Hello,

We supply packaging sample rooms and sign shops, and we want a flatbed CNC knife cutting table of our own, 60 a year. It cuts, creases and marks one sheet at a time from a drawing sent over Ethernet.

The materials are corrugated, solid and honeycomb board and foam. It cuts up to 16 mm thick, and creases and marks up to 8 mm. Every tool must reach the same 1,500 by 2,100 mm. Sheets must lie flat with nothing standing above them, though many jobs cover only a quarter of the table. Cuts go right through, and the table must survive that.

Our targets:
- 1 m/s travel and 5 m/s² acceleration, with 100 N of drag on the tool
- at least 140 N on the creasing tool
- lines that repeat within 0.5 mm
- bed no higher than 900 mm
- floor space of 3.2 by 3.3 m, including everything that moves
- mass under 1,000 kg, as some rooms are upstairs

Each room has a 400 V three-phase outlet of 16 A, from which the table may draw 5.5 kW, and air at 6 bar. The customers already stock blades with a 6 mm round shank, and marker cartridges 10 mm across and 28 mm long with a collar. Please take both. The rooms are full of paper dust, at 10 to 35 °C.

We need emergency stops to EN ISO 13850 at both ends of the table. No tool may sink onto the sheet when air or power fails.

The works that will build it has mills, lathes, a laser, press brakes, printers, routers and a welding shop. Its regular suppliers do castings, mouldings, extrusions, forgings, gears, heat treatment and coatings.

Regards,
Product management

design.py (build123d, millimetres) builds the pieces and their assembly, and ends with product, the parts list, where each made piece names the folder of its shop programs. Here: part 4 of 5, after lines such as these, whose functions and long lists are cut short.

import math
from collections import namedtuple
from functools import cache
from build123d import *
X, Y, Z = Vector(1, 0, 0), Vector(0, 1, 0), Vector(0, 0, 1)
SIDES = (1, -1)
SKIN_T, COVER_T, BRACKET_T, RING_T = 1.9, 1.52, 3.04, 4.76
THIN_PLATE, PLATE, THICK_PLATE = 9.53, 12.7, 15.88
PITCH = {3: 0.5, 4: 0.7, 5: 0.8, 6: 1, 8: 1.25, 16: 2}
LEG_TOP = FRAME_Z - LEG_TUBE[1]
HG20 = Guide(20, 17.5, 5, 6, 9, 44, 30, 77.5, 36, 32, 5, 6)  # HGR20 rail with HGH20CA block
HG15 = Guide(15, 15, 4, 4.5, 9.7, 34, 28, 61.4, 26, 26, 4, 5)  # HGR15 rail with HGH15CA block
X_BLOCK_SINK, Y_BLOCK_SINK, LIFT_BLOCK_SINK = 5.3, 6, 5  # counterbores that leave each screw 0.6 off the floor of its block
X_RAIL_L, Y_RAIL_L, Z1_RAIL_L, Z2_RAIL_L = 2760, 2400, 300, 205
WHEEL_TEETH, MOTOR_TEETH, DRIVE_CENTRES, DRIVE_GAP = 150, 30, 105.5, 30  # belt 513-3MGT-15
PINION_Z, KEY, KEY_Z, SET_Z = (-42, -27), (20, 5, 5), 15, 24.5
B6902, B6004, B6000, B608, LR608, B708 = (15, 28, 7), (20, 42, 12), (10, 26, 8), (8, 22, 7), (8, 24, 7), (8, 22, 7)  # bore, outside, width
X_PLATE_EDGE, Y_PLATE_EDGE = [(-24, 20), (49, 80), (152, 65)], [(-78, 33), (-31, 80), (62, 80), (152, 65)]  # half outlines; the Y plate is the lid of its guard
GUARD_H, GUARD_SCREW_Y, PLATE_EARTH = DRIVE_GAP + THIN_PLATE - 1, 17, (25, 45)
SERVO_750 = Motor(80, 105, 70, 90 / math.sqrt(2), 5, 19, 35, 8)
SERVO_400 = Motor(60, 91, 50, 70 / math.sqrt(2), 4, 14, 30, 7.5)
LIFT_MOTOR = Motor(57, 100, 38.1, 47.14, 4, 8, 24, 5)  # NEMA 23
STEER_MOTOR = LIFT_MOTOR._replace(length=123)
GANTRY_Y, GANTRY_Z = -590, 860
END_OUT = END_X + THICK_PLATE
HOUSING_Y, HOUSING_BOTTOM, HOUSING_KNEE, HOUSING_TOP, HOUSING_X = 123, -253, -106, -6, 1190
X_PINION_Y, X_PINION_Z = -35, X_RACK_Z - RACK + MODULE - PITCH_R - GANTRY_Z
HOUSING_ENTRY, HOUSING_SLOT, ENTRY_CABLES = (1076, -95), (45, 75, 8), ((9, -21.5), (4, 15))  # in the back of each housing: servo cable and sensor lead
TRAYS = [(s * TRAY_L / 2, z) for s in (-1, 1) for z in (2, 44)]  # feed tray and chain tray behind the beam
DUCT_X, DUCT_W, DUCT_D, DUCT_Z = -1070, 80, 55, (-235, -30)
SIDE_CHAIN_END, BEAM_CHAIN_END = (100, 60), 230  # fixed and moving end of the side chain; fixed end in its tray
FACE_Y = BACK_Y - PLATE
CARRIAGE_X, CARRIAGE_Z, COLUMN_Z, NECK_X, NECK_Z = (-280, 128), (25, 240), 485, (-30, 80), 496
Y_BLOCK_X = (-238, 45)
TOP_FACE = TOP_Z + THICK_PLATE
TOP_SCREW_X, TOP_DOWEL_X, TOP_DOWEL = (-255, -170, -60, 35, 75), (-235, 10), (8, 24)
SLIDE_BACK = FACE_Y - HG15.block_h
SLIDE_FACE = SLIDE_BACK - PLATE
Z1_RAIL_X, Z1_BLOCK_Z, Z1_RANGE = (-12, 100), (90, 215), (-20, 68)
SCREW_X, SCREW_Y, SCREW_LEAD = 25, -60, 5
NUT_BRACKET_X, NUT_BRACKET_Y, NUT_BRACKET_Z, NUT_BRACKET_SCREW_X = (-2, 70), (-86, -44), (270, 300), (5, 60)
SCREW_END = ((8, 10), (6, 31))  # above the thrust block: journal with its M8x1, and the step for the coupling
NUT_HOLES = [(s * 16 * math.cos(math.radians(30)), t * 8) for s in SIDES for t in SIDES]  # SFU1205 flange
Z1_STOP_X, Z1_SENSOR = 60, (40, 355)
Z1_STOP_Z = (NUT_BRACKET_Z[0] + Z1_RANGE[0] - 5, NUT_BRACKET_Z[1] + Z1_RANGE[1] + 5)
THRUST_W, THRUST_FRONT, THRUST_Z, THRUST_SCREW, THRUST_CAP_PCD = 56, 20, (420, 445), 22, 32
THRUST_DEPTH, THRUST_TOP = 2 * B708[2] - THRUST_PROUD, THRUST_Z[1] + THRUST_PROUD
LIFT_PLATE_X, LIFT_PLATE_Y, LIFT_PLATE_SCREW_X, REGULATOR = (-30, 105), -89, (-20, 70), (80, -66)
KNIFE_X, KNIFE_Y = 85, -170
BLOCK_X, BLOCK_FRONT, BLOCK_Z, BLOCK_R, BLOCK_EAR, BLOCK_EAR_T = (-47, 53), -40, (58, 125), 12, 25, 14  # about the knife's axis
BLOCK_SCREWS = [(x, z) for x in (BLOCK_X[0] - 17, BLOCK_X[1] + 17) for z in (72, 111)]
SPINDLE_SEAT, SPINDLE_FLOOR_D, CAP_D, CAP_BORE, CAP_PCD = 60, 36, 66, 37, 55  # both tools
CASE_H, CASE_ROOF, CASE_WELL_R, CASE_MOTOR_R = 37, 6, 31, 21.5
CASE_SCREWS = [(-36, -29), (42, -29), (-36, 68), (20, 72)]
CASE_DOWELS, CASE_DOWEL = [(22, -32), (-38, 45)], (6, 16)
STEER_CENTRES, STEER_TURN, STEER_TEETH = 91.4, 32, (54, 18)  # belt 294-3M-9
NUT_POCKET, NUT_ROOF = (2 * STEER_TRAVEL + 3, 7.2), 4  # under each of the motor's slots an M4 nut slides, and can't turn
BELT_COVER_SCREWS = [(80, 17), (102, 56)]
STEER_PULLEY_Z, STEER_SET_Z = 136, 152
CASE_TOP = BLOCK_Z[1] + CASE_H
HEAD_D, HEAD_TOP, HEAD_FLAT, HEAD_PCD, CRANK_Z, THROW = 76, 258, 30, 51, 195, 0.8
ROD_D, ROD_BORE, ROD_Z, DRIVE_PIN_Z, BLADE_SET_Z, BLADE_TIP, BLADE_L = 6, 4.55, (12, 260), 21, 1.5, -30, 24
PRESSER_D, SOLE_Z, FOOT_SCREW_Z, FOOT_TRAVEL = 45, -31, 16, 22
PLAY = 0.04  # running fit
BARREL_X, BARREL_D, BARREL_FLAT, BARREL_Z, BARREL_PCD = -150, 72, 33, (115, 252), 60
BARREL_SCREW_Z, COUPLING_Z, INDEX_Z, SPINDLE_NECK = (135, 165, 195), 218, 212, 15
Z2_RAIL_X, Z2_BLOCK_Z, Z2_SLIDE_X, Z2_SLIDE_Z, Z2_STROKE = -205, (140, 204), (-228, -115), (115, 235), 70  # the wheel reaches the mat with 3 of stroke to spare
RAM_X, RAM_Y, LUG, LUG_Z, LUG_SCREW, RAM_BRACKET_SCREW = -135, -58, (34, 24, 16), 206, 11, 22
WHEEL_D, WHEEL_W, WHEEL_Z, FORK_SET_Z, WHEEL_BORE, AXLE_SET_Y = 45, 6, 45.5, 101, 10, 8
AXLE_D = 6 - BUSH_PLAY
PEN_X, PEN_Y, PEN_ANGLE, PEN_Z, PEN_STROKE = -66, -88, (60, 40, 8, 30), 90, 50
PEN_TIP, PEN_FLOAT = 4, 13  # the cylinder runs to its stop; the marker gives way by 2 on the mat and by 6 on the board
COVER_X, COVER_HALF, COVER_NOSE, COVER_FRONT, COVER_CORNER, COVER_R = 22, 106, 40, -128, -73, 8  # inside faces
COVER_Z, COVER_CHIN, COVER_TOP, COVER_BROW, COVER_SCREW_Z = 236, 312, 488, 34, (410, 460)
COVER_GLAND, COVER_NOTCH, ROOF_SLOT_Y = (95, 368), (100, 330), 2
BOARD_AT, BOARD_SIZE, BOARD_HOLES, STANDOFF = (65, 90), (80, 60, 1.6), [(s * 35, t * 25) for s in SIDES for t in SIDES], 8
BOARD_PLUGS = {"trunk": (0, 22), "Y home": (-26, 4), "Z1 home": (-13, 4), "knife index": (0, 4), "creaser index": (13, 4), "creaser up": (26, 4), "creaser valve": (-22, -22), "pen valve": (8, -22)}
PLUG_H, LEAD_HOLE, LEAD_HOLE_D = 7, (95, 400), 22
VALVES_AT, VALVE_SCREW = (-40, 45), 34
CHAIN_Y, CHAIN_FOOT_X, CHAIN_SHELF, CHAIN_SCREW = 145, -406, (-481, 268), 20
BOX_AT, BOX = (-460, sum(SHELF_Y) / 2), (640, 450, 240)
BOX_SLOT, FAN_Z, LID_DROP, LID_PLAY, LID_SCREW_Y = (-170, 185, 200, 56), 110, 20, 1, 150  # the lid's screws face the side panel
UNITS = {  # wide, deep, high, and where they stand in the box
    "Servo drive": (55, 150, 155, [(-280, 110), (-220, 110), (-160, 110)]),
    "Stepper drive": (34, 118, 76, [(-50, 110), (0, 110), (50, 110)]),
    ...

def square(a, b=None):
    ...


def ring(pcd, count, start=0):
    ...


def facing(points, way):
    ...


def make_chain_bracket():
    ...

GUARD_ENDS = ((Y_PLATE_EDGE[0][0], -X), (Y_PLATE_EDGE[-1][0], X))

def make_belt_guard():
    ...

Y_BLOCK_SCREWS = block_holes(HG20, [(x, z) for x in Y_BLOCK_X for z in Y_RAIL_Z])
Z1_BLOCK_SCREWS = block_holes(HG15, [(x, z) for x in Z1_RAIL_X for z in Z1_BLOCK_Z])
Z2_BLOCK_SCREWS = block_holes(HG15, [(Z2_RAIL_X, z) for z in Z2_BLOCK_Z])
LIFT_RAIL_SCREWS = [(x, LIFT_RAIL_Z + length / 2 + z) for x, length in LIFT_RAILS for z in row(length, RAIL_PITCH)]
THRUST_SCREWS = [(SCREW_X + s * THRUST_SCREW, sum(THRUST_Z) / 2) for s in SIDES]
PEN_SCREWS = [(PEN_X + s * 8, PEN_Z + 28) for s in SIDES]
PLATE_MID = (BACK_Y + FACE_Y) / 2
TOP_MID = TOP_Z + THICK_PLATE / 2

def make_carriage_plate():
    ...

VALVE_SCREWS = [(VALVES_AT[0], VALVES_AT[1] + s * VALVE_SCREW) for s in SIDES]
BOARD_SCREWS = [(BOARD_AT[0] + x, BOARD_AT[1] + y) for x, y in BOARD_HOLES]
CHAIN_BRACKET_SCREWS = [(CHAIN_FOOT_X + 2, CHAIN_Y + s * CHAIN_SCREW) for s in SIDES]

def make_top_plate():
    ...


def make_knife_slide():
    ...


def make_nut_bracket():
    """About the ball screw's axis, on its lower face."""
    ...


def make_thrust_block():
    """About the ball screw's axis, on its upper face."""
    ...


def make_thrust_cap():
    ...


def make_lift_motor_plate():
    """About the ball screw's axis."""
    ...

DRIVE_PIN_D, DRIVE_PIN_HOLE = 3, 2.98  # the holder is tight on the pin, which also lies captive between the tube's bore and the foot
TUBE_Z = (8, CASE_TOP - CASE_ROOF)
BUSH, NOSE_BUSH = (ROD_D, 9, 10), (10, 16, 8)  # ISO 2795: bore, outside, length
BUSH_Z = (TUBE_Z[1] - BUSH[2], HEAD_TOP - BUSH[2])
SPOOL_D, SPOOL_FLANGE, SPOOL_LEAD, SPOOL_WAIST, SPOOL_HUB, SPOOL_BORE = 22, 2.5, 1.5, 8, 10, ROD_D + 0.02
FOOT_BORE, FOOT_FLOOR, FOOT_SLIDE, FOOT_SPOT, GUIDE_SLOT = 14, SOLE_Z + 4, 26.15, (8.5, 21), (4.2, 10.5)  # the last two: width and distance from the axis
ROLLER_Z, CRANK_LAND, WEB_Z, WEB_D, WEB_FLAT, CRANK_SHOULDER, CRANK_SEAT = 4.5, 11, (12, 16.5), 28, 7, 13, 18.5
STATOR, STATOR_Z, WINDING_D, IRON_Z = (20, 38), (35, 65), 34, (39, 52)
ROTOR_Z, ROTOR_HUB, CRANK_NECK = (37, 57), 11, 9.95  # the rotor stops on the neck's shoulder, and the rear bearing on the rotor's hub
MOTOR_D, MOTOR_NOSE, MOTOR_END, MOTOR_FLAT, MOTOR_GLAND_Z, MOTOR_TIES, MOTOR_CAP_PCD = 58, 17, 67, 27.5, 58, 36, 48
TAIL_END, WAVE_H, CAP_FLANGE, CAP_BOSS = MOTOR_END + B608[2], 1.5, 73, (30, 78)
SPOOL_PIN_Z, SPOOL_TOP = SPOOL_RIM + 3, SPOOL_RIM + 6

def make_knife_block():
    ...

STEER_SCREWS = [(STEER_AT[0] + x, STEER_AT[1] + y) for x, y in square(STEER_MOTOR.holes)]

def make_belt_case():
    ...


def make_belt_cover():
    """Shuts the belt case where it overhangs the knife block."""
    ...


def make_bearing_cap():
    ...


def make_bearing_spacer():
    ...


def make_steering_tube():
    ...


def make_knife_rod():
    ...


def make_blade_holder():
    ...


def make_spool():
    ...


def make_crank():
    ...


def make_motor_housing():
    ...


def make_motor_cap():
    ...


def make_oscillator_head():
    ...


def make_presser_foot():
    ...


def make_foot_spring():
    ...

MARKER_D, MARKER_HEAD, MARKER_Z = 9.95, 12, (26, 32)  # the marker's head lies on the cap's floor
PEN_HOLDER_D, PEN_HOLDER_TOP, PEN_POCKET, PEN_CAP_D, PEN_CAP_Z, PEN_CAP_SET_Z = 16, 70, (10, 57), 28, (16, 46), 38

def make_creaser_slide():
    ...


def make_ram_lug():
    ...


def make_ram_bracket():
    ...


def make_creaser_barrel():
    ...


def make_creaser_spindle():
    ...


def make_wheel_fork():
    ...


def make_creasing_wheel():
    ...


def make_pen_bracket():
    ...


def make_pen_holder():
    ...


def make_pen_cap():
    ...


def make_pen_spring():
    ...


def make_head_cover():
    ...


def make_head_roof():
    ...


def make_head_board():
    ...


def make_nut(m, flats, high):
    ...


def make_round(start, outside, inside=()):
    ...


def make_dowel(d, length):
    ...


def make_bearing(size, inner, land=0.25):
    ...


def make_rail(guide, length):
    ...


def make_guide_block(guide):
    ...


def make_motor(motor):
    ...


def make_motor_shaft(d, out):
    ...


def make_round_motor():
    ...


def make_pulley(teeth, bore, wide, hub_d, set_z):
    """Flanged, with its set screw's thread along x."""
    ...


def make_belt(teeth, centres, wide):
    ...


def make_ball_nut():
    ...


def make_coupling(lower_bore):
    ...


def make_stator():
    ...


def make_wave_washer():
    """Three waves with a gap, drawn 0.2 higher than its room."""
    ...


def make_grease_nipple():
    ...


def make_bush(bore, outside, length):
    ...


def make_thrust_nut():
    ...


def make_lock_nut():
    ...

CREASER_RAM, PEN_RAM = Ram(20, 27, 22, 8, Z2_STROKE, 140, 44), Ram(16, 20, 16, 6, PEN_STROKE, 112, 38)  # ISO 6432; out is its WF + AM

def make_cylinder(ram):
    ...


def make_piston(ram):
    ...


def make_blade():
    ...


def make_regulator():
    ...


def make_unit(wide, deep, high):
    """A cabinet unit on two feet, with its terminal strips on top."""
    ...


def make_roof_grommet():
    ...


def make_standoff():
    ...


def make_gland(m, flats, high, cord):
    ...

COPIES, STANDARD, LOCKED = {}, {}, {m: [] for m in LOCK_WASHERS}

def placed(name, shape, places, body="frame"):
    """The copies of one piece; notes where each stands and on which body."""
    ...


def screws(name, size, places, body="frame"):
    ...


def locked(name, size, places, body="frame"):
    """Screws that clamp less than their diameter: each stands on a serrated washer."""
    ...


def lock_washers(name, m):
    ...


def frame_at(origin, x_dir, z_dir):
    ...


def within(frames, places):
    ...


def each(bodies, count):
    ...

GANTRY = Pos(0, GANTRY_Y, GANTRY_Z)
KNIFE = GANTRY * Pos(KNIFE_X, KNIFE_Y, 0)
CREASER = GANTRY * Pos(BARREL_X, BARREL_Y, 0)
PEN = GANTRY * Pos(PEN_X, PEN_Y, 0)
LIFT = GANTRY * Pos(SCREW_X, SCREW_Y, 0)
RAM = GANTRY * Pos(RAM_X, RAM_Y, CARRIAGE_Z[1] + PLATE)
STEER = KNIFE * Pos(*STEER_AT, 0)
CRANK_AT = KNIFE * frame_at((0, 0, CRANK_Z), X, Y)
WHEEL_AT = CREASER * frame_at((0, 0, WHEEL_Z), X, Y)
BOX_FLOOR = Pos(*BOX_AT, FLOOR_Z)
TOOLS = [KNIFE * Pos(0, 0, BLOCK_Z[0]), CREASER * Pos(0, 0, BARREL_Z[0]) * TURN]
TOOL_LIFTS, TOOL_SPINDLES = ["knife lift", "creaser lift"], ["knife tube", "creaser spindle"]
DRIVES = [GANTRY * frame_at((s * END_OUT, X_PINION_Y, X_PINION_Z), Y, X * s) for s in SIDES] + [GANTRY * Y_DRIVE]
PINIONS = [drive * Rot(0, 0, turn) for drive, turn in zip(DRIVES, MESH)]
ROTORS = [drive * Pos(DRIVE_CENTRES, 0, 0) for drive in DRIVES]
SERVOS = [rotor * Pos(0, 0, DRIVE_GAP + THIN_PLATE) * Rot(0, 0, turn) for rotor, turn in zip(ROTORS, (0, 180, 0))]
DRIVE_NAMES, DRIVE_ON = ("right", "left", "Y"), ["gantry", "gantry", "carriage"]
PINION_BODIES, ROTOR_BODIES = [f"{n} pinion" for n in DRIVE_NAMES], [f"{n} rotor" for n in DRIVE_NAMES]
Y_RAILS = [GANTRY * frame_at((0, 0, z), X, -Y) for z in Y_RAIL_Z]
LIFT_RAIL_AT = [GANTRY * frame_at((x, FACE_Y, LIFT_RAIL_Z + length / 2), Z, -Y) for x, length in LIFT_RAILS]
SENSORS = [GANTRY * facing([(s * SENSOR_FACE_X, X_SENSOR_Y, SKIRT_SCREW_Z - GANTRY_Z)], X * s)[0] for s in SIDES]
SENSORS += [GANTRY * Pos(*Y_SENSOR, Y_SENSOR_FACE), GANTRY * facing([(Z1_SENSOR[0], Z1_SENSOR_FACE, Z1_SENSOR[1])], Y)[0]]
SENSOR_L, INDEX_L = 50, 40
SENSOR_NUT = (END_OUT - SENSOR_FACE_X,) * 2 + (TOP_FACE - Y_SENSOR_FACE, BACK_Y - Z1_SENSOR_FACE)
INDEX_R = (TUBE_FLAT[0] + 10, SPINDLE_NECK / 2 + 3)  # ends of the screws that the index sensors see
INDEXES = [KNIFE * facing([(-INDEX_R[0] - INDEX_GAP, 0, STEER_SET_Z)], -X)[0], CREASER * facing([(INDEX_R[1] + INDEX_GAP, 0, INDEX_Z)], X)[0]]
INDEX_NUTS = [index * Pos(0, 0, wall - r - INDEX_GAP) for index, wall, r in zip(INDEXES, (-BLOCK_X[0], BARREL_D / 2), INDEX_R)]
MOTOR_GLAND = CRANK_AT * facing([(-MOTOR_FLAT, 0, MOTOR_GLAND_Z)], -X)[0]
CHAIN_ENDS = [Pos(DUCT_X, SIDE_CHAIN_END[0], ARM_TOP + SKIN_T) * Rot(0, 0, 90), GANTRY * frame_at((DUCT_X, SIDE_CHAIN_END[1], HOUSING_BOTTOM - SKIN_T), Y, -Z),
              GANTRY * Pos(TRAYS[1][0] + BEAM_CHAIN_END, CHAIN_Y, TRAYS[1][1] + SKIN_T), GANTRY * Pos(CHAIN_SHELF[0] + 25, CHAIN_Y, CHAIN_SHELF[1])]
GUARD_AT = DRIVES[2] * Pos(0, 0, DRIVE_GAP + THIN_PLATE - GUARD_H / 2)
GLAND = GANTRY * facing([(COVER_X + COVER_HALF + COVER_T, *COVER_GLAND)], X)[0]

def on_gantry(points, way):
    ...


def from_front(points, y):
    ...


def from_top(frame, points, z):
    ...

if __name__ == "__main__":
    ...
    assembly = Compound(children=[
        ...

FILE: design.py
        *placed("X motor pulley", make_pulley(MOTOR_TEETH, SERVO_750.shaft, 17, 32, SET_Z - 1), within(ROTORS[:2], [Pos(0, 0, 1)]), ROTOR_BODIES[:2]),  # X motor pulley
        *screws("X servo screw", "ISO4762 M5x25", within(SERVOS[:2], [Pos(*p, SERVO_750.flange) for p in square(SERVO_750.holes)]), "gantry"),  # X servo screw
        *placed("Y servo", make_motor(SERVO_400), SERVOS[2:], "carriage"),  # Y servo
        *placed("Y servo shaft", make_motor_shaft(SERVO_400.shaft, SERVO_400.out), SERVOS[2:], "Y rotor"),  # Y servo shaft
        *placed("Y motor pulley", make_pulley(MOTOR_TEETH, SERVO_400.shaft, 17, 26, SET_Z - 1), [ROTORS[2] * Pos(0, 0, 1)], "Y rotor"),  # Y motor pulley
        *screws("Y servo screw", "ISO4762 M4x25", from_top(SERVOS[2], square(SERVO_400.holes), SERVO_400.flange), "carriage"),  # Y servo screw
        *screws("Servo set screw", "ISO4026 M4x6", [rotor * facing([(motor.shaft / 2 + 5, 0, SET_Z)], X)[0] for rotor, motor in zip(ROTORS, (SERVO_750, SERVO_750, SERVO_400))], ROTOR_BODIES),  # Servo set screw
        *placed("Drive belt", make_belt((WHEEL_TEETH, MOTOR_TEETH), DRIVE_CENTRES, 15), within(DRIVES, [Pos(0, 0, 3)]), DRIVE_ON),  # Drive belt
        *placed("Belt guard", make_belt_guard(), [GUARD_AT * Rot(turn, 0, 0) * frame_at((0, Y_PLATE_EDGE[1][1], 0), Z, Y) for turn in (0, 180)], "carriage"),  # Belt guard
        *locked("Guard screw", "ISO7380 M4x10", within(DRIVES[2:], [p for x, way in GUARD_ENDS for p in facing([(x + way.X * COVER_T, s * GUARD_SCREW_Y, DRIVE_GAP + THIN_PLATE / 2) for s in SIDES], way)]), "carriage"),  # Guard screw
        *placed("Home sensor", make_round(0, [(12, SENSOR_L)]), SENSORS, each(["gantry", "carriage"], 2)),  # Home sensor
        *placed("Sensor nut", make_nut(12, 18, 6), [sensor * Pos(0, 0, z) for sensor, z in zip(SENSORS, SENSOR_NUT)], each(["gantry", "carriage"], 2)),  # Sensor nut

        *placed("Y block", make_guide_block(HG20), within(Y_RAILS, [Pos(x, 0, 0) for x in Y_BLOCK_X]), "carriage"),  # Y block
        *placed("Carriage plate", make_carriage_plate(), [GANTRY], "carriage"),  # Carriage plate
        *placed("Lead grommet", make_round(-PLATE - 1, [(LEAD_HOLE_D + 0.6, 0), (27, 2)], [(19, 2)]), from_front([LEAD_HOLE], FACE_Y), "carriage"),  # Lead grommet
        *screws("Y block screw", "ISO4762 M5x12", from_front(Y_BLOCK_SCREWS, FACE_Y + Y_BLOCK_SINK), "carriage"),  # Y block screw
        *placed("Top plate", make_top_plate(), [GANTRY], "carriage"),  # Top plate
        *placed("Top plate dowel", make_dowel(*TOP_DOWEL), on_gantry([(x, FACE_Y, TOP_MID) for x in TOP_DOWEL_X], Y), "carriage"),  # Top plate dowel
        *screws("Top plate screw", "ISO4762 M6x20", from_front([(x, TOP_MID) for x in TOP_SCREW_X], FACE_Y + 6.5), "carriage"),  # Top plate screw
        *placed("Chain bracket", make_chain_bracket(), [GANTRY * Pos(CHAIN_FOOT_X, CHAIN_Y, TOP_FACE) * Rot(0, 0, 90)], "carriage"),  # Chain bracket
        *locked("Chain bracket screw", "ISO7380 M5x12", from_top(GANTRY, CHAIN_BRACKET_SCREWS, TOP_FACE + BRACKET_T), "carriage"),  # Chain bracket screw
        *placed("Valve island", make_unit(40, 2 * VALVE_SCREW - 16, 55), [GANTRY * Pos(*VALVES_AT, TOP_FACE)], "carriage"),  # Valve island
        *locked("Valve screw", "ISO7380 M4x10", from_top(GANTRY, VALVE_SCREWS, TOP_FACE + 2), "carriage"),  # Valve screw
        *placed("Standoff", make_standoff(), from_top(GANTRY, BOARD_SCREWS, TOP_FACE), "carriage"),  # Standoff
        *placed("Head board", make_head_board(), [GANTRY * Pos(*BOARD_AT, TOP_FACE + STANDOFF)], "carriage"),  # Head board
        *screws("Board screw", "ISO7380 M3x6", from_top(GANTRY, BOARD_SCREWS, TOP_FACE + STANDOFF + BOARD_SIZE[2]), "carriage"),  # Board screw

        *placed("Knife rail", make_rail(HG15, Z1_RAIL_L), LIFT_RAIL_AT[:2], "carriage"),  # Knife rail
        *placed("Creaser rail", make_rail(HG15, Z2_RAIL_L), LIFT_RAIL_AT[2:], "carriage"),  # Creaser rail
        *screws("Lift rail screw", "ISO4762 M4x20", from_front(LIFT_RAIL_SCREWS, FACE_Y - HG15.seat), "carriage"),  # Lift rail screw
        *placed("Lift block", make_guide_block(HG15), [GANTRY * frame_at((x, FACE_Y, z), Z, -Y) for x, z in [(x, z) for x in Z1_RAIL_X for z in Z1_BLOCK_Z] + [(Z2_RAIL_X, z) for z in Z2_BLOCK_Z]], ["knife lift"] * 4 + ["creaser lift"] * 2),  # Lift block
        *placed("Knife slide", make_knife_slide(), [GANTRY], "knife lift"),  # Knife slide
        *screws("Knife slide screw", "ISO4762 M4x12", from_front(Z1_BLOCK_SCREWS, SLIDE_FACE + LIFT_BLOCK_SINK), "knife lift"),  # Knife slide screw
        *screws("Lift stop", "ISO4762 M6x12", from_front([(Z1_STOP_X, z) for z in Z1_STOP_Z], FACE_Y), "carriage"),  # Lift stop
        *placed("Nut bracket", make_nut_bracket(), [LIFT * Pos(0, 0, NUT_BRACKET_Z[0])], "knife lift"),  # Nut bracket
        *screws("Nut bracket screw", "ISO4762 M5x30", from_top(GANTRY, [(x, SLIDE_FACE + PLATE / 2) for x in NUT_BRACKET_SCREW_X], NUT_BRACKET_Z[1] - 9), "knife lift"),  # Nut bracket screw
        *placed("Ball nut", make_ball_nut(), [LIFT * Pos(0, 0, NUT_BRACKET_Z[1])], "knife lift"),  # Ball nut
        *screws("Ball nut screw", "ISO4762 M4x16", from_top(LIFT, NUT_HOLES, NUT_BRACKET_Z[1] + 8), "knife lift"),  # Ball nut screw
        *placed("Ball screw", make_round(245 - THRUST_Z[1], [(12, -2 * B708[2]), *SCREW_END]), [LIFT * Pos(0, 0, THRUST_TOP)], "lift screw"),  # Ball screw
        *placed("Thrust block", make_thrust_block(), [LIFT * Pos(0, 0, THRUST_Z[1])], "carriage"),  # Thrust block
        *screws("Thrust block screw", "ISO4762 M5x45", from_front(THRUST_SCREWS, SCREW_Y - THRUST_FRONT), "carriage"),  # Thrust block screw
        *placed("Thrust bearing outer", make_bearing(B708, False, 2), [LIFT * Pos(0, 0, THRUST_TOP - k * B708[2]) for k in (2, 1)], "carriage"),  # Thrust bearing outer
        *placed("Thrust bearing inner", make_bearing(B708, True), [LIFT * Pos(0, 0, THRUST_TOP - k * B708[2]) for k in (2, 1)], "lift screw"),  # Thrust bearing inner
        *placed("Thrust cap", make_thrust_cap(), [LIFT * Pos(0, 0, THRUST_TOP)], "carriage"),  # Thrust cap
        *screws("Thrust cap screw", "ISO4762 M3x8", from_top(LIFT, ring(THRUST_CAP_PCD, 4, 45), THRUST_TOP + BRACKET_T), "carriage"),  # Thrust cap screw
        *placed("Thrust nut", make_thrust_nut(), [LIFT * Pos(0, 0, THRUST_TOP)], "lift screw"),  # Thrust nut
        *placed("Lift coupling", make_coupling(SCREW_END[1][0]), [LIFT * Pos(0, 0, NECK_Z - 32)], "lift screw"),  # Lift coupling
        *placed("Lift motor plate", make_lift_motor_plate(), [LIFT * Pos(0, 0, NECK_Z)], "carriage"),  # Lift motor plate
        *screws("Lift plate screw", "ISO4762 M5x20", from_top(GANTRY, [(x, PLATE_MID) for x in LIFT_PLATE_SCREW_X], NECK_Z + THIN_PLATE), "carriage"),  # Lift plate screw
        *placed("Lift motor", make_motor(LIFT_MOTOR), [LIFT * Pos(0, 0, NECK_Z + THIN_PLATE)], "carriage"),  # Lift motor
        *placed("Lift motor shaft", make_motor_shaft(LIFT_MOTOR.shaft, LIFT_MOTOR.out), [LIFT * Pos(0, 0, NECK_Z + THIN_PLATE)], "lift screw"),  # Lift motor shaft
        *screws("Lift motor screw", "ISO4762 M4x12", from_top(LIFT, square(LIFT_MOTOR.holes), NECK_Z + THIN_PLATE + LIFT_MOTOR.flange), "carriage"),  # Lift motor screw
        *placed("Regulator", make_regulator(), [GANTRY * Pos(*REGULATOR, NECK_Z + THIN_PLATE)], "carriage"),  # Regulator

        *placed("Knife block", make_knife_block(), [KNIFE], "knife lift"),  # Knife block
        *screws("Knife block screw", "ISO4762 M6x25", from_front([(KNIFE_X + x, z) for x, z in BLOCK_SCREWS], SLIDE_FACE - BLOCK_EAR_T), "knife lift"),  # Knife block screw
        *placed("Spindle bearing outer", make_bearing(B6004, False), within(TOOLS, [Pos(0, 0, z) for z in (0, SPINDLE_SEAT - B6004[2])]), each(TOOL_LIFTS, 2)),  # Spindle bearing outer
        *placed("Spindle bearing inner", make_bearing(B6004, True), within(TOOLS, [Pos(0, 0, z) for z in (0, SPINDLE_SEAT - B6004[2])]), each(TOOL_SPINDLES, 2)),  # Spindle bearing inner
        *placed("Bearing spacer", make_bearing_spacer(), within(TOOLS, [Pos(0, 0, B6004[2])]), TOOL_LIFTS),  # Bearing spacer
        *placed("Lock nut", make_lock_nut(), within(TOOLS, [Pos(0, 0, SPINDLE_SEAT)]), TOOL_SPINDLES),  # Lock nut
        *placed("Bearing cap", make_bearing_cap(), within(TOOLS, [Pos(0, 0, -RING_T)]), TOOL_LIFTS),  # Bearing cap
        *screws("Bearing cap screw", "ISO7380 M4x12", within(TOOLS, facing([(x, y, -RING_T) for x, y in ring(CAP_PCD, 3, 90)], -Z)), each(TOOL_LIFTS, 3)),  # Bearing cap screw
        *placed("Steering tube", make_steering_tube(), [KNIFE], "knife tube"),  # Steering tube
        *placed("Tube pulley", make_pulley(STEER_TEETH[0], 15, 10, 30, STEER_SET_Z - STEER_PULLEY_Z), [KNIFE * Pos(0, 0, STEER_PULLEY_Z)], "knife tube"),  # Tube pulley
        *screws("Tube set screw", "ISO4026 M4x10", within([KNIFE], facing([(INDEX_R[0], 0, STEER_SET_Z)], X)), "knife tube"),  # Tube set screw
        *placed("Belt case", make_belt_case(), [KNIFE], "knife lift"),  # Belt case
        *placed("Case dowel", make_dowel(*CASE_DOWEL), from_top(KNIFE, CASE_DOWELS, BLOCK_Z[1] - CASE_DOWEL[1] / 2), "knife lift"),  # Case dowel
        *screws("Belt case screw", "ISO4762 M5x35", from_top(KNIFE, CASE_SCREWS, CASE_TOP - 11), "knife lift"),  # Belt case screw
        *placed("Belt cover", make_belt_cover(), [KNIFE * Pos(0, 0, BLOCK_Z[1] - BRACKET_T)], "knife lift"),  # Belt cover
        *locked("Belt cover screw", "ISO7380 M4x10", within([KNIFE], facing([(x, y, BLOCK_Z[1] - BRACKET_T) for x, y in BELT_COVER_SCREWS], -Z)), "knife lift"),  # Belt cover screw
        *placed("Steering motor", make_motor(STEER_MOTOR), [STEER * Pos(0, 0, CASE_TOP)], "knife lift"),  # Steering motor
        *placed("Steering motor shaft", make_motor_shaft(STEER_MOTOR.shaft, STEER_MOTOR.out), [STEER * Pos(0, 0, CASE_TOP)], "steering rotor"),  # Steering motor shaft
        *screws("Steering motor screw", "ISO4762 M4x16", from_top(KNIFE, STEER_SCREWS, CASE_TOP + STEER_MOTOR.flange), "knife lift"),  # Steering motor screw
        *placed("Steering motor nut", make_nut(4, 7, 3.2), within(from_top(KNIFE, STEER_SCREWS, CASE_TOP - NUT_ROOF - 3.2), [Rot(0, 0, STEER_TURN)]), "knife lift"),  # Steering motor nut
        *placed("Steering pulley", make_pulley(STEER_TEETH[1], STEER_MOTOR.shaft, 10, 20, STEER_SET_Z - STEER_PULLEY_Z), [STEER * Pos(0, 0, STEER_PULLEY_Z)], "steering rotor"),  # Steering pulley
        *screws("Steering set screw", "ISO4026 M4x6", within([STEER], facing([(9, 0, STEER_SET_Z)], X)), "steering rotor"),  # Steering set screw
        *placed("Steering belt", make_belt(STEER_TEETH, STEER_CENTRES, 9), [KNIFE * Pos(0, 0, STEER_PULLEY_Z + 1.5) * Rot(0, 0, STEER_TURN)], "knife lift"),  # Steering belt
        *placed("Index sensor", make_round(0, [(5, INDEX_L)]), INDEXES, TOOL_LIFTS),  # Index sensor
        *placed("Index nut", make_nut(5, 8, 2.5), INDEX_NUTS, TOOL_LIFTS),  # Index nut
        *placed("Oscillator head", make_oscillator_head(), [KNIFE], "knife lift"),  # Oscillator head
        *screws("Head screw", "ISO7380 M4x12", within([KNIFE], facing([(x, y, CASE_TOP - CASE_ROOF) for x, y in ring(HEAD_PCD, 3, 270)], -Z)), "knife lift"),  # Head screw
        *placed("Grease nipple", make_grease_nipple(), within([KNIFE], facing([(-HEAD_D / 2, 0, CRANK_Z)], -X)), "knife lift"),  # Grease nipple
        *placed("Rod bush", make_bush(*BUSH), [KNIFE * Pos(0, 0, z) for z in BUSH_Z], ["knife tube", "knife lift"]),  # Rod bush
        *placed("Nose bush", make_bush(*NOSE_BUSH), [KNIFE * Pos(0, 0, TUBE_Z[0])], "knife tube"),  # Nose bush
        *placed("Knife rod", make_knife_rod(), [KNIFE], "knife rod"),  # Knife rod
        *placed("Spool", make_spool(), [KNIFE * Pos(0, 0, CRANK_Z)], "knife rod"),  # Spool
        *placed("Spool pin", make_dowel(2, SPOOL_HUB), within([KNIFE], facing([(0, -SPOOL_HUB / 2, CRANK_Z + SPOOL_PIN_Z)], Y)), "knife rod"),  # Spool pin
        *placed("Blade holder", make_blade_holder(), [KNIFE], "knife rod"),  # Blade holder
        *placed("Drive pin", make_dowel(DRIVE_PIN_D, 18), within([KNIFE], facing([(0, -5.7, DRIVE_PIN_Z)], Y)), "knife rod"),  # Drive pin
        *placed("Blade", make_blade(), [KNIFE], "knife rod"),  # Blade
        *screws("Blade screw", "ISO4026 M3x4", within([KNIFE], facing([(6.5, 0, BLADE_SET_Z)], X)), "knife rod"),  # Blade screw
        *placed("Foot spring", make_foot_spring(), [KNIFE * Pos(0, 0, FOOT_FLOOR)], "knife tube"),  # Foot spring
        *placed("Presser foot", make_presser_foot(), [KNIFE], "presser foot"),  # Presser foot
        *screws("Presser foot screw", "ISO7380 M4x10", within([KNIFE], facing([(0, -FOOT_SPOT[1], FOOT_SCREW_Z)], -Y)), "presser foot"),  # Presser foot screw
        *placed("Crank", make_crank(), [CRANK_AT], "crank"),  # Crank
        *placed("Crank bearing outer", make_bearing(B6000, False), [CRANK_AT * Pos(0, 0, CRANK_SEAT)], "knife lift"),  # Crank bearing outer
        *placed("Crank bearing inner", make_bearing(B6000, True), [CRANK_AT * Pos(0, 0, CRANK_SEAT)], "crank"),  # Crank bearing inner
        *placed("Tail bearing outer", make_bearing(B608, False), [CRANK_AT * Pos(0, 0, MOTOR_END)], "knife lift"),  # Tail bearing outer
        *placed("Tail bearing inner", make_bearing(B608, True), [CRANK_AT * Pos(0, 0, MOTOR_END)], "crank"),  # Tail bearing inner
        *placed("Wave washer", make_wave_washer(), [CRANK_AT * Pos(0, 0, TAIL_END)], "knife lift"),  # Wave washer
        *placed("Crank roller outer", make_bearing(LR608, False, 0.01), [CRANK_AT * Pos(THROW, 0, ROLLER_Z)], "crank roller"),  # Crank roller outer
        *placed("Crank roller inner", make_bearing(LR608, True), [CRANK_AT * Pos(THROW, 0, ROLLER_Z)], "crank"),  # Crank roller inner
        *placed("Motor housing", make_motor_housing(), [CRANK_AT], "knife lift"),  # Motor housing
        *placed("Oscillator motor", make_stator(), [CRANK_AT], "knife lift"),  # Oscillator motor
        *placed("Oscillator rotor", make_round(ROTOR_Z[0], [(STATOR[0] - 1, ROTOR_Z[1]), (ROTOR_HUB, MOTOR_END)], [(B608[0] + PLAY, MOTOR_END)]), [CRANK_AT], "crank"),  # Oscillator rotor
        *placed("Motor cap", make_motor_cap(), [CRANK_AT], "knife lift"),  # Motor cap
        *screws("Motor cap screw", "ISO4762 M3x12", from_top(CRANK_AT, ring(MOTOR_CAP_PCD, 2, 90), CAP_FLANGE), "knife lift"),  # Motor cap screw
        *placed("Motor gland", make_gland(12, 15, 22, 6), [MOTOR_GLAND], "knife lift"),  # Motor gland
        *screws("Oscillator screw", "ISO4762 M3x50", from_top(CRANK_AT, square(MOTOR_TIES), CAP_FLANGE), "knife lift"),  # Oscillator screw

        *placed("Creaser slide", make_creaser_slide(), [GANTRY], "creaser lift"),  # Creaser slide
        *screws("Creaser slide screw", "ISO4762 M4x12", from_front(Z2_BLOCK_SCREWS, SLIDE_FACE + LIFT_BLOCK_SINK), "creaser lift"),  # Creaser slide screw
        *placed("Ram lug", make_ram_lug(), [GANTRY * Pos(RAM_X, SLIDE_BACK, LUG_Z)], "creaser lift"),  # Ram lug
        *screws("Lug screw", "ISO4762 M4x20", from_front([(RAM_X + s * LUG_SCREW, LUG_Z + LUG[2] / 2) for s in SIDES], SLIDE_FACE + LIFT_BLOCK_SINK), "creaser lift"),  # Lug screw
        *placed("Ram bracket", make_ram_bracket(), [RAM * Pos(0, 0, -PLATE)], "carriage"),  # Ram bracket
        *screws("Ram bracket screw", "ISO4762 M5x20", from_top(RAM, [(s * RAM_BRACKET_SCREW, PLATE_MID - RAM_Y) for s in SIDES], 0), "carriage"),  # Ram bracket screw
        *placed("Creaser cylinder", make_cylinder(CREASER_RAM), [RAM], "carriage"),  # Creaser cylinder
        *placed("Creaser piston", make_piston(CREASER_RAM), [RAM], "creaser lift"),  # Creaser piston
        *placed("Creaser rod nut", make_nut(8, 13, 4), [GANTRY * Pos(RAM_X, RAM_Y, LUG_Z + LUG[2])], "creaser lift"),  # Creaser rod nut
        *placed("Creaser barrel", make_creaser_barrel(), [CREASER], "creaser lift"),  # Creaser barrel
        *screws("Barrel screw", "ISO4762 M5x20", on_gantry([(BARREL_X, SLIDE_BACK, z) for z in BARREL_SCREW_Z], Y), "creaser lift"),  # Barrel screw
        *placed("Creaser motor", make_round_motor(), [CREASER * Pos(0, 0, BARREL_Z[1])], "creaser lift"),  # Creaser motor
        *placed("Creaser motor shaft", make_motor_shaft(8, 17), [CREASER * Pos(0, 0, BARREL_Z[1])], "creaser spindle"),  # Creaser motor shaft
        *screws("Creaser motor screw", "ISO4762 M4x16", from_top(CREASER, ring(BARREL_PCD, 4, 45), BARREL_Z[1] + 8), "creaser lift"),  # Creaser motor screw
        *placed("Creaser spindle", make_creaser_spindle(), [CREASER], "creaser spindle"),  # Creaser spindle
        *placed("Coupling", make_coupling(8), [CREASER * Pos(0, 0, COUPLING_Z)], "creaser spindle"),  # Coupling
        *screws("Index screw", "ISO4762 M3x6", within([CREASER], facing([(SPINDLE_NECK / 2, 0, INDEX_Z)], X)), "creaser spindle"),  # Index screw
        *placed("Wheel fork", make_wheel_fork(), [CREASER], "creaser spindle"),  # Wheel fork
        *screws("Fork screw", "ISO4026 M5x8", within([CREASER], facing([(13, 0, FORK_SET_Z)], X)), "creaser spindle"),  # Fork screw
        *placed("Wheel axle", make_dowel(AXLE_D, 24), [WHEEL_AT * Pos(0, 0, -12)], "creaser spindle"),  # Wheel axle
        *screws("Axle screw", "ISO4026 M3x6", within([CREASER], facing([(0, AXLE_SET_Y, WHEEL_Z - AXLE_D / 2 - 6)], -Z)), "creaser spindle"),  # Axle screw

        *placed("Creasing wheel", make_creasing_wheel(), [WHEEL_AT], "creasing wheel"),  # Creasing wheel
        *placed("Wheel bush", make_bush(6, WHEEL_BORE, WHEEL_W), [WHEEL_AT * Pos(0, 0, -WHEEL_W / 2)], "creasing wheel"),  # Wheel bush

        *placed("Pen bracket", make_pen_bracket(), [GANTRY * Pos(PEN_X, FACE_Y, PEN_Z)], "carriage"),  # Pen bracket
        *screws("Pen bracket screw", "ISO4762 M5x16", from_front(PEN_SCREWS, FACE_Y - PEN_ANGLE[2]), "carriage"),  # Pen bracket screw
        *placed("Pen cylinder", make_cylinder(PEN_RAM), [PEN * Pos(0, 0, PEN_Z + PEN_ANGLE[2]) * Rot(0, 0, -45)], "carriage"),  # Pen cylinder
        *placed("Pen piston", make_piston(PEN_RAM), [PEN * Pos(0, 0, PEN_Z + PEN_ANGLE[2])], "pen"),  # Pen piston
        *placed("Pen rod nut", make_nut(6, 10, 5.2), [PEN * Pos(0, 0, PEN_HOLDER_TOP)], "pen"),  # Pen rod nut
        *placed("Pen holder", make_pen_holder(), [PEN], "pen"),  # Pen holder
        *placed("Pen spring", make_pen_spring(), [PEN * Pos(0, 0, MARKER_Z[1])], "pen"),  # Pen spring
        *placed("Marker", make_round(PEN_TIP, [(1.5, PEN_TIP + 9, 7), (MARKER_D, MARKER_Z[0]), (MARKER_HEAD, MARKER_Z[1])]), [PEN], "marker"),  # Marker
        *placed("Pen cap", make_pen_cap(), [PEN], "pen"),  # Pen cap
        *screws("Marker screw", "ISO4026 M4x6", within([PEN], facing([(0, -PEN_HOLDER_D / 2 - 5.97, PEN_CAP_SET_Z)], -Y)), "pen"),  # Marker screw

        *placed("Head cover", make_head_cover(), [GANTRY * frame_at((COVER_X, COVER_FRONT, 0), Z, -Y)], "carriage"),  # Head cover
        *placed("Head roof", make_head_roof(), [GANTRY * Pos(COVER_X, COVER_FRONT + COVER_BROW, COVER_TOP)], "carriage"),  # Head roof
        *placed("Roof grommet", make_roof_grommet(), [GANTRY * Pos(sum(LIFT_PLATE_X) / 2, ROOF_SLOT_Y, COVER_TOP)], "carriage"),  # Roof grommet
        *locked("Cover screw", "ISO7380 M4x10", [p for s in SIDES for p in on_gantry([(COVER_X + s * (COVER_HALF + COVER_T), PLATE_MID, z) for z in COVER_SCREW_Z], X * s)], "carriage"),  # Cover screw
        *placed("Gland", make_gland(16, 19, 25, 8), [GLAND], "carriage"),  # Gland
        *placed("Gland nut", make_nut(16, 20, 5), [GLAND * Pos(0, 0, -COVER_T - 5)], "carriage"),  # Gland nut

        *lock_washers("Lock washer M4", 4),  # Lock washer M4
        *lock_washers("Lock washer M5", 5),  # Lock washer M5
        *lock_washers("Lock washer M6", 6),  # Lock washer M6
    ])

    # ============================================================ product
    GREEN, FRAME_PAINT, ALUMINIUM, BLACK = "#4fae32 paint", "#26282a paint", "aluminium", "#18181a paint"
    STEEL, SHEET, ALLOY = "mild steel S235", "steel DC01", "aluminium 6061-T6"

    def made(material, finish, *names):
        return {name: {"folder": name.lower().replace(" ", "_"), "material": material, "finish": finish} for name in names}

    def bought(what, finish, grams=None, *threads, **more):
        return {"bought": what, "finish": finish, **({"grams": grams} if grams else {}), **({"threads": list(threads)} if threads else {}), **more}

    def thread(male, d, z0, z1, pitch=None, at=(0, 0)):
        return {"male": male, "d": d, "pitch": pitch or PITCH[d], "from": [*at, z0], "to": [*at, z1]}

    def block_threads(guide):
        return [thread(False, guide.tap, guide.block_h, guide.block_h - guide.thread, at=p) for p in square(guide.along, guide.across)]

    def set_thread(hub_d, bore, z):
        return {"male": False, "d": 4, "pitch": PITCH[4], "from": [hub_d / 2, 0, z], "to": [bore / 2, 0, z]}

    def pair(fixed, moving, what, finish, grams, threads=((), ())):
        return {fixed: bought(what, finish, grams[0], *threads[0]), moving: bought(what, "steel", grams[1], *threads[1])}

    def n(name, *numbers):
        """The names of a piece's copies: all of them, or those with these numbers."""
        return [f"{name}-{k}" for k in numbers or range(1, len(COPIES[name]) + 1)]

    def place_of(copy):
        name, _, k = copy.rpartition("-")
        return COPIES[name][int(k) - 1][0]

    def axis_of(place):
        return [round(v, 6) + 0 for v in (place * Pos(Z)).position - place.position]

    def point(frame, *at):
        return [round(v, 3) for v in (frame * Pos(*at)).position]

    def put(copies, way, travel=60):
        return {"put": copies, "from": list(way), "travel": travel}

    def axial(copies, travel=60, sign=1):
        """Steps that bring copies in along their own axes, one for each direction."""
        ways = [tuple(sign * v + 0 for v in axis_of(place_of(copy))) for copy in copies]
        return [put([c for c, w in zip(copies, ways) if w == way], way, travel) for way in dict.fromkeys(ways)]

    def secured(name, travel=60, copies=slice(None)):
        """The lock washers of these screws, then the screws."""
        washers = [f"Lock washer M{m}-{k}" for m in LOCKED for k, (screw, _, _) in enumerate(LOCKED[m], 1) if screw == name]
        return [*axial(washers[copies], travel), *axial(n(name)[copies], travel)]

    def group(name, steps, way, travel):
        return [{"group": name, "steps": steps}, put([f"@{name}"], way, travel)]

    def singly(copies, way, travel=60):
        return [put([copy], way, travel) for copy in copies]

    def joined(kind, *lists):
        return [[a, b, kind] for some, others in zip(lists[::2], lists[1::2]) for a, b in zip(some * (len(others) // len(some) or 1), others * (len(some) // len(others) or 1))]

    def bearing(name, k):
        return n(f"{name} outer", k) + n(f"{name} inner", k)

    def hinge(name, on, moves, place, **more):
        return {"name": name, "type": "hinge", "on": on, "moves": moves, "at": point(place, 0, 0, 0), "axis": axis_of(place), **more}

    def slide(name, on, moves, at, axis, span):
        return {"name": name, "type": "slide", "on": on, "moves": moves, "at": at, "axis": list(axis), "range": list(span)}

    DRIVE_PLATES = n("End plate right") + n("End plate left") + n("Top plate")
    MOTOR_PLATES = n("X motor plate") + n("Y motor plate")
    SERVO_CASES, SERVO_SHAFTS, MOTOR_PULLEYS = (n(f"X {name}") + n(f"Y {name}") for name in ("servo", "servo shaft", "motor pulley"))
    GRID_PLATES = n("Grid plate", 1, 2, 4, 3)
    LEG_PAIRS = [(1, 3), (3, 5), (6, 4), (4, 2)]

    def drive_plate(k, way, travel):
        """A plate with its pinion shaft, built on the bench."""
        out = Vector(axis_of(DRIVES[k]))
        return group(f"{DRIVE_NAMES[k]} drive plate", [{"put": [DRIVE_PLATES[k]]}, put(bearing("Pinion bearing", 2 * k + 1), out), put(n("Pinion shaft", k + 1), -out, 90)], way, travel)

    def clinched(name, sheet, nuts, way, travel):
        return group(name, [{"put": sheet}, *axial(nuts, 10)], way, travel)

    def earthed(k):
        return [*axial(n("Earth washer", k), 20), *axial(n("Earth screw", k), 20)]

    def earth_stud(k):
        return [*axial(n("Earth stud", k), 20), *axial(n("Earth washer", 4 + k), 20, -1), *axial(n("Earth nut", k), 20, -1)]

    # An endless belt is laid round its large pulley before the plate or case goes on, and looped over the small one as the motor is tipped in
    def belt_drive(k):
        out, two, four = Vector(axis_of(DRIVES[k])), (2 * k + 1, 2 * k + 2), range(4 * k + 1, 4 * k + 5)
        motor = [{"put": [SERVO_CASES[k], SERVO_SHAFTS[k]]}, put([MOTOR_PULLEYS[k]], -out), *axial(n("Servo set screw", k + 1), 20)]
        return [put(n("Key", k + 1), (PINIONS[k] * Pos(X)).position - PINIONS[k].position, 10), put(n("Drive pulley", k + 1), out), put(bearing("Pinion bearing", 2 * k + 2), out),
                put(n("End washer", k + 1), out), *secured("Shaft screw", copies=slice(k, k + 1)), put(n("Pilot post", *two) + n("Post", *two), out), put([MOTOR_PLATES[k]], out), put(n("Post screw", *four), out),
                put(n("Motor nut plate", k + 1), ROTORS[k].position - DRIVES[k].position, 90),
                *group(f"{DRIVE_NAMES[k]} servo", motor, out, 60), {"put": n("Drive belt", k + 1), "in_place": "wound"},
                put(n("X servo screw", *four) if k < 2 else n("Y servo screw"), out, 120)]

    def stop_button(k):
        return [*axial(n("Stop button", k)), *axial(n("Panel nut", k), 30, -1), *axial(n("Contact block", k), 30, -1)]

    def cartridge(k, shaft, *first):
        """A spindle with its two bearings, spacer and lock nut."""
        return [{"put": n(shaft)}, *first, put(bearing("Spindle bearing", 2 * k - 1), Z, 130), put(n("Bearing spacer", k), Z, 120), put(bearing("Spindle bearing", 2 * k), Z, 90), put(n("Lock nut", k), Z, 70)]

    frame_steps = [
        {"put": n("Side member", 1)}, *singly(n("Leg beam") + n("Bearer"), -X), put(n("Side member", 2), -X), put(n("End member", 1), -Y), put(n("End member", 2), Y),
        put(n("Rail seat", 1), X), put(n("Rail seat", 2), -X), put(n("Leg"), -Z), put(n("Foot plate"), -Z),
        put(n("Cross stretcher"), -Z, 200), put(n("Long stretcher"), -Z, 200), put(n("Shelf bar"), -Z, 200), put(n("Tray arm"), -Z, 200),
        put(n("Foot nut"), -Z), put(n("Levelling foot"), -Z, 80), *axial(n("Tube plug"), 30),
        {"put": n("Levelling resin"), "in_place": "poured"}, {"put": n("Rail bedding"), "in_place": "poured"}]
    box_steps = [
        {"put": n("Control box")}, *axial(n("Box nut"), 10), put([c for name in UNITS for c in n(name)], Z, 260), *secured("Unit screw", 260), put(n("Fan"), X), put(n("Fan screw"), X), put(n("Grommet"), Y), *earthed(1),
        put(n("Mains gland"), Y), put(n("Mains gland nut"), -Y, 35)]
    panel_steps = [
        {"put": n("Switch panel")}, put(n("Air inlet nut"), -Y, 10), put(n("Switch handle") + n("Network socket") + n("Reset button") + n("Air inlet"), Y), put(n("Main switch") + n("Panel nut", 3, 4), -Y, 45), *secured("Air inlet screw", 90), *earth_stud(1)]
    base_steps = [
        *earthed(2), *axial(n("Rivet nut")), put(n("Pipe clamp") + n("Rubber mount"), Z), put(n("Hose hanger"), -Z, 30), put(n("Manifold"), Y, 2700), *axial(n("Manifold cap")), *axial(n("Branch saddle")),
        put(n("Pipe", 1, 2, 3, 4), Z), put(n("Zone valve") + n("Valve ball"), Z, 40), put(n("Pipe", 5, 6, 7, 8), Z), put(n("Riser hose"), Z), put(n("Hose clamp", 4, 5, 6, 7), Z, 140), put(n("Hose clamp", 8, 9, 10, 11), Z),
        put(n("Suction filter") + n("Filter lid"), X), put(n("Filter screw"), Z), put(n("Suction hose"), X), {"put": n("Exhaust hose"), "in_place": "threaded"}, put(n("Hose clamp", 1, 2, 3), X, 130), put(n("Blower"), X, 700), put(n("Blower screw"), Z, 30),
        *group("control box", box_steps, -X, 900), *secured("Box screw", 260), *group("box lid", [{"put": n("Box lid")}, *earth_stud(2)], Z, 40), *secured("Lid screw", 20),
        *[step for k, plate in enumerate(GRID_PLATES) for step in group(f"zone {k + 1} grid", [{"put": [plate]}, put(n("Hose tail", k + 1), -Z)], Z, 80)], *singly(n("Deck"), Z), put(n("Deck screw"), Z),
        *axial(n("Home flag", 1, 2, 3, 4)), *axial(n("Flag screw", *range(1, 9))), *axial(n("Side panel left"), 300), *axial(n("Side panel right"), 300), *secured("Side panel screw"),
        *clinched("side tray", n("Side tray"), n("Chain end nut", 1, 2), Z, 60), *secured("Side tray screw"), put(n("Chain end", 1), Z), put(n("Chain end screw", 1, 2), Z), put(n("Mains plug"), Y, 300),
        *axial(n("X rack")), *axial(n("X rack screw")), *axial(n("X rail")), *axial(n("X rail screw")), put(n("X block", 2, 4), -Y, 950), put(n("X block", 1, 3), -Y, 820),
        *group("front stop panel", [{"put": n("End panel left", 1)}, *stop_button(1)], -Y, 150), *group("rear stop panel", [{"put": n("End panel left", 2)}, *stop_button(2)], Y, 150),
        *axial(n("End panel right"), 150), *group("switch panel", panel_steps, Y, 180), *secured("End panel screw"), put(n("Cutting mat"), Z)]
    # Each saddle is reamed together with the beam and marked; it comes off again, and its dowels are pressed in on the bench.
    beam_steps = [
        {"put": n("Beam")}, *[step for k in (1, 2) for step in group(f"saddle {k}", [{"put": n("Saddle", k)}, put(n("Saddle dowel", 2 * k - 1, 2 * k), Z, 30)], -Z, 60)],
        put(n("Beam screw"), -Z), put(n("Y rail"), -Y), put(n("Y rail screw"), -Y), put(n("Y rack"), Z), put(n("Y rack screw"), Z),
        put(n("Home flag", 5, 6), Z), put(n("Flag screw", 9, 10, 11, 12), Z), *earthed(3), *singly(n("Beam tray", 1, 3, 4), Y), *clinched("chain tray", n("Beam tray", 2), n("Chain end nut", 5, 6), Y, 60), *secured("Beam tray screw", 120), put(n("Chain end", 3), Z), put(n("Chain end screw", 5, 6), Z)]
    gantry_steps = [
        *drive_plate(0, X, 80), *drive_plate(1, -X, 80), *axial(n("X block screw")),
        *group("beam", beam_steps, Z, 200), put(n("Saddle shim"), Y, 130), *axial(n("Saddle screw")), *axial(n("Home sensor", 1, 2)), *axial(n("Sensor nut", 1, 2)), *belt_drive(0), *belt_drive(1),
        put(n("Stop block", 1, 2), X), put(n("Stop block", 3, 4), -X), *axial(n("Stop block screw")), *axial(n("Rack stop screw")), *axial(n("Buffer", 1, 2, 3, 4), 20),
        *group("right housing", [{"put": n("Housing front right")}, put(n("Housing side right"), X, 200), put(n("Housing lid", 1), Z), put(n("Housing grommet", 1), -Y, 20)], X, 220),
        *group("left housing", [{"put": n("Housing front left")}, put(n("Chain end nut", 3, 4), Z, 10), put(n("Housing side left"), -X, 200), put(n("Housing lid", 2), Z), put(n("Cable duct"), Y), put(n("Housing grommet", 2), -Y, 20)], -X, 220),
        *secured("Housing screw", 20), put(n("Chain end", 2), -Z), put(n("Chain end screw", 3, 4), -Z)]
    screw_steps = [
        {"put": n("Thrust block")}, put(bearing("Thrust bearing", 1), Z), put(bearing("Thrust bearing", 2), Z), put(n("Ball screw") + n("Ball nut"), -Z, 80),
        put(n("Thrust nut"), Z), put(n("Thrust cap"), Z), put(n("Thrust cap screw"), Z)]
    carriage_steps = [
        put(n("Y block", 2, 4), -X, 1320), put(n("Y block", 1, 3), -X, 1040), put(n("Beam cap", 1), X), put(n("Beam cap", 2), -X), *axial(n("Beam cap screw")), *axial(n("Buffer", 5, 6), 20),
        put(n("Carriage plate"), -Y), put(n("Y block screw") + n("Lead grommet"), -Y), *drive_plate(2, Z, 80), put(n("Top plate dowel"), -Y), put(n("Top plate screw"), -Y), *belt_drive(2),
        put(n("Belt guard"), Z), *secured("Guard screw", 15), *earthed(4), *clinched("chain bracket", n("Chain bracket"), n("Chain end nut", 7, 8), Z, 60), *secured("Chain bracket screw"), put(n("Chain end", 4), Z), put(n("Chain end screw", 7, 8), Z),
        *axial(n("Home sensor", 3, 4)), *axial(n("Sensor nut", 3, 4)), put(n("Valve island") + n("Standoff"), Z), put(n("Head board"), Z), *secured("Valve screw"), put(n("Board screw"), Z),
        put(n("Knife rail") + n("Creaser rail"), -Y), put(n("Lift rail screw") + n("Lift stop"), -Y), put(n("Lift block", 1, 3, 5), Z, 300), put(n("Lift block", 2, 4, 6), Z, 170),
        put(n("Knife slide"), -Y), put(n("Knife slide screw"), -Y), put(n("Nut bracket"), -Y), put(n("Nut bracket screw"), Z, 40),
        *group("lift screw", screw_steps, Z, 58), put(n("Thrust block screw"), -Y), put(n("Ball nut screw"), Z, 20), put(n("Lift coupling"), Z),
        put(n("Lift motor plate"), Z), put(n("Lift plate screw"), Z), put(n("Lift motor") + n("Lift motor shaft"), Z), put(n("Lift motor screw"), Z, 120),
        put(n("Pen bracket"), -Y), put(n("Pen bracket screw"), -Y), put(n("Pen cylinder") + n("Pen piston"), Z, 80), put(n("Pen rod nut"), -Z, 20),
        *group("pen", [{"put": n("Pen holder")}, put(n("Pen spring"), -Z), put(n("Marker"), -Z), put(n("Pen cap"), -Z), put(n("Marker screw"), -Y)], -Z, 15)]
    case_steps = [
        {"put": n("Belt case")}, *group("oscillator head", [{"put": n("Oscillator head")}, put(n("Rod bush", 2), Z), put(n("Grease nipple"), -X)], Z, 30), put(n("Head screw"), -Z),
        *group("steering motor", [{"put": n("Steering motor") + n("Steering motor shaft")}, put(n("Steering pulley"), -Z), put(n("Steering set screw"), X)], Z, 60),
        put(n("Steering motor nut"), -Z), put(n("Steering motor screw"), Z, 140)]
    # The motor is built on the bench, where a sleeve reaches each ring that is pressed. It slides into the head by hand; the spool's chamfers lead the roller in.
    crank_steps = [
        {"put": n("Motor housing")}, put(bearing("Crank bearing", 1), Y), put(n("Crank"), -Y, 70),
        put(n("Oscillator motor") + n("Oscillator rotor"), Y), put(bearing("Tail bearing", 1), Y), put(bearing("Crank roller", 1), -Y), put(n("Wave washer"), Y), put(n("Motor cap"), Y), put(n("Motor cap screw"), Y), put(n("Motor gland"), -X)]
    knife_steps = [
        {"put": n("Knife block")}, *group("steering tube", cartridge(1, "Steering tube", put(n("Rod bush", 1), Z), put(n("Nose bush"), -Z)), -Z, 130), put(n("Bearing cap", 1), -Z), put(n("Bearing cap screw", 1, 2, 3), -Z),
        put(n("Tube pulley"), Z), put(n("Tube set screw"), X), put(n("Case dowel"), Z),
        *group("knife rod", [{"put": n("Knife rod")}, put(n("Spool"), Z, 90), put(n("Spool pin"), Y)], Z, 180), put(n("Blade holder"), -Z), put(n("Drive pin"), Y, 30),
        *group("belt case", case_steps, Z, 160), {"put": n("Steering belt"), "in_place": "wound"}, put(n("Belt case screw"), Z, 140), put(n("Belt cover"), X), *secured("Belt cover screw"), *axial(n("Index sensor", 1)), *axial(n("Index nut", 1)),
        *group("oscillator motor", crank_steps, Y, 60), put(n("Oscillator screw"), Y),
        put(n("Blade"), -Z), put(n("Blade screw"), X), put(n("Foot spring"), -Z), put(n("Presser foot"), -Z, 80), put(n("Presser foot screw"), -Y)]
    fork_steps = [
        {"put": n("Wheel fork")}, *group("wheel", [{"put": n("Creasing wheel")}, put(n("Wheel bush"), Y)], -Z, 60), put(n("Wheel axle"), Y), put(n("Axle screw"), -Z)]
    creaser_steps = [
        {"put": n("Creaser slide")}, put(n("Ram lug"), Y), put(n("Lug screw"), -Y), put(n("Creaser barrel"), -Y), put(n("Barrel screw"), Y),
        *group("creaser spindle", [*cartridge(2, "Creaser spindle"), put(n("Index screw"), X), put(n("Coupling"), Z)], -Z, 160), put(n("Bearing cap", 2), -Z), put(n("Bearing cap screw", 4, 5, 6), -Z),
        put(n("Creaser motor") + n("Creaser motor shaft"), Z), put(n("Creaser motor screw"), Z, 120), *axial(n("Index sensor", 2)), *axial(n("Index nut", 2)), *group("fork", fork_steps, -Z, 40), put(n("Fork screw"), X)]
    head_steps = [
        *group("creaser", creaser_steps, -Y, 120), put(n("Creaser slide screw"), -Y), put(n("Creaser rod nut"), Z, 20), put(n("Ram bracket"), Z), put(n("Creaser cylinder") + n("Creaser piston"), Z, 90), put(n("Ram bracket screw"), Z, 170),
        *group("knife", knife_steps, -Y, 120), put(n("Knife block screw"), -Y, 140),
        *group("head cover", [{"put": n("Head cover")}, put(n("Head roof"), Z, 280), put(n("Roof grommet"), -Y, 15), put(n("Gland"), X), put(n("Gland nut"), -X, 20)], Z, 400), *secured("Cover screw", 15), put(n("Regulator"), Z),
        put(n("Corrugated board"), -Y, 2400)]

    # ============================================================ cables and hoses; inside the skirt, the chains and the cover
    def on(body, frame, *corners, radius=0):
        return [(body, (frame * Pos(*corner)).position, radius) for corner in corners]

    def cable(d, finish, *stretches):
        """A cable along straight runs, each corner rounded to four diameters or its own radius, as far as its runs allow."""
        corners = [corner for stretch in stretches for corner in stretch]
        runs = [b - a for (_, a, _), (_, b, _) in zip(corners, corners[1:])]
        needs = [0, *(max(4 * d, radius) * math.tan(math.radians(u.get_angle(v)) / 2) for u, v, (_, _, radius) in zip(runs, runs[1:], corners[1:])), 0]
        fits = [min(1, 0.98 * run.length / (a + b + 0.1)) for run, a, b in zip(runs, needs, needs[1:])]
        through = []
        for k, (body, at, _) in enumerate(corners):
            near = range(max(k - 1, 0), min(k + 1, len(runs)))
            back = needs[k] * min(fits[j] for j in near)
            for j in near if back > 0.5 else near[:1]:
                way = runs[j].normalized()
                through.append([body, [round(v, 1) for v in at + way * (back if j == k else -back)], [round(v, 3) for v in way]])
        return {"d": d, "finish": finish, "through": through}

    def lane(corners, offset):
        """The same way, followed at an offset from its middle."""
        ways, beside = [(b - a).normalized() for (_, a, _), (_, b, _) in zip(corners, corners[1:])], []
        for (body, at, radius), before, after in zip(corners, ways[:1] + ways, ways + ways[-1:]):
            mitre = offset - before * (offset.dot(before + after) / before.dot(before + after))
            beside.append((body, at + mitre, radius))
            offset = mitre - after * mitre.dot(after)
        return beside

    def base(*corners):
        return on("frame", Location(), *corners)

    def boxed(*corners):
        return on("frame", BOX_FLOOR, *corners)

    def gantry(*corners):
        return on("gantry", GANTRY, *corners)

    def head(*corners, body="carriage"):
        return on(body, GANTRY, *corners)

    def strip(name, k=0, end=-1, shift=0, rise=200):
        """Up from a terminal strip of a unit in the control box."""
        _, deep, high, places = UNITS[name]
        x, y = places[k][0] + shift, places[k][1] + end * (deep / 2 - 13)
        return boxed((x, y, SKIN_T + high), (x, y, rise))

    def wire(d, finish, start, end):
        return cable(d, finish, start, end[::-1])

    def leave_box(x, z=BOX_SLOT[1]):
        """Through the grommet and up to the cable ties under the frame."""
        return boxed((x, 165, z), (x, 285, z), (x, 285, TIE_Z - BOX_FLOOR.position.Z))

    def plug(name, rise=40):
        x, y = (a + b for a, b in zip(BOARD_AT, BOARD_PLUGS[name]))
        top = TOP_FACE + STANDOFF + BOARD_SIZE[2]
        return head((x, y, top + rise), (x, y, top + PLUG_H))

    JACKET, SERVO_JACKET, HOSE, EARTH, LEAD = "black rubber", "dark grey plastic", "#2f62c4 plastic", "green plastic", "#8fa3c8 plastic"
    TIE_Z, LANE, CHAIN_D, CHAIN_R = LEG_TOP - 6, 10, (46, 34), (175, 70)  # side chain and beam chain; the cables turn with them, on 7.5 diameters or more
    SIDE_RUN, BEAM_RUN = (CHAIN_ENDS[k].position.Z + d / 2 + 6 for k, d in zip((0, 2), CHAIN_D))
    SIDE_BEND, BEAM_BEND, BEAM_RISE, SIDE_TOP, BEAM_TOP, HEAD_RUN = -1065, -1055, -870, HOUSING_BOTTOM - SKIN_T - 29, BEAM_RUN - GANTRY_Z + 2 * CHAIN_R[1] + 3, CHAIN_SHELF[1] + 28
    DUCT_Y, FEED_Z, SLOT_X = HOUSING_Y + 30, TRAYS[0][1] + 7, BOX_AT[0] + BOX_SLOT[0]
    side_loop = on("frame", Location(), (DUCT_X, SIDE_BEND, SIDE_RUN), radius=CHAIN_R[0] + LANE) + on("gantry", GANTRY, (DUCT_X, SIDE_BEND - GANTRY_Y, SIDE_TOP), radius=CHAIN_R[0] + LANE)
    side_chain = base((DUCT_X, SIDE_CHAIN_END[0], SIDE_RUN)) + side_loop + gantry((DUCT_X, SIDE_CHAIN_END[1], SIDE_TOP))
    beam_loop = on("gantry", GANTRY, (BEAM_BEND, CHAIN_Y, BEAM_RUN - GANTRY_Z), radius=CHAIN_R[1]) + on("carriage", GANTRY, (BEAM_BEND, CHAIN_Y, BEAM_TOP), (BEAM_RISE, CHAIN_Y, BEAM_TOP), radius=CHAIN_R[1])
    beam_chain = gantry((TRAYS[1][0] + BEAM_CHAIN_END, CHAIN_Y, BEAM_RUN - GANTRY_Z)) + beam_loop + head((CHAIN_SHELF[0] - 30, CHAIN_Y, HEAD_RUN), (CHAIN_SHELF[0] + 25, CHAIN_Y, HEAD_RUN))
    trunk = boxed((BOX_SLOT[0], 180, BOX_SLOT[1]), (BOX_SLOT[0], 340, BOX_SLOT[1])) + base((SLOT_X, BOX_AT[1] + 340, 172), (SLOT_X, 320, 172), (DUCT_X, 320, 172), (DUCT_X, 190, SIDE_RUN))
    trunk += side_loop + gantry((DUCT_X, DUCT_Y, SIDE_TOP), (DUCT_X, DUCT_Y, 26), (-960, DUCT_Y, 26))
    feed = gantry((-800, CHAIN_Y, FEED_Z), (-110, CHAIN_Y, FEED_Z), (-110, CHAIN_Y, FEED_Z + 80), (-225, CHAIN_Y, BEAM_RUN - GANTRY_Z)) + beam_chain[1:-1] + head((CHAIN_FOOT_X + 20, CHAIN_Y, HEAD_RUN))

    def to_gantry(column, layer):
        return lane(trunk, Vector((column - 1.5) * LANE, 0, (layer - 1) * LANE))

    def to_head(column, layer, y):
        return to_gantry(column, layer) + lane(feed, Y * y)

    def servo_end(s):
        x, y, z = s * HOUSING_ENTRY[0], X_PINION_Y + DRIVE_CENTRES, HOUSING_ENTRY[1] + ENTRY_CABLES[0][1]
        return gantry((x, DUCT_Y + 12, z), (x, y, z), (s * (END_OUT + DRIVE_GAP + THIN_PLATE + SERVO_750.length - 45), y, z))
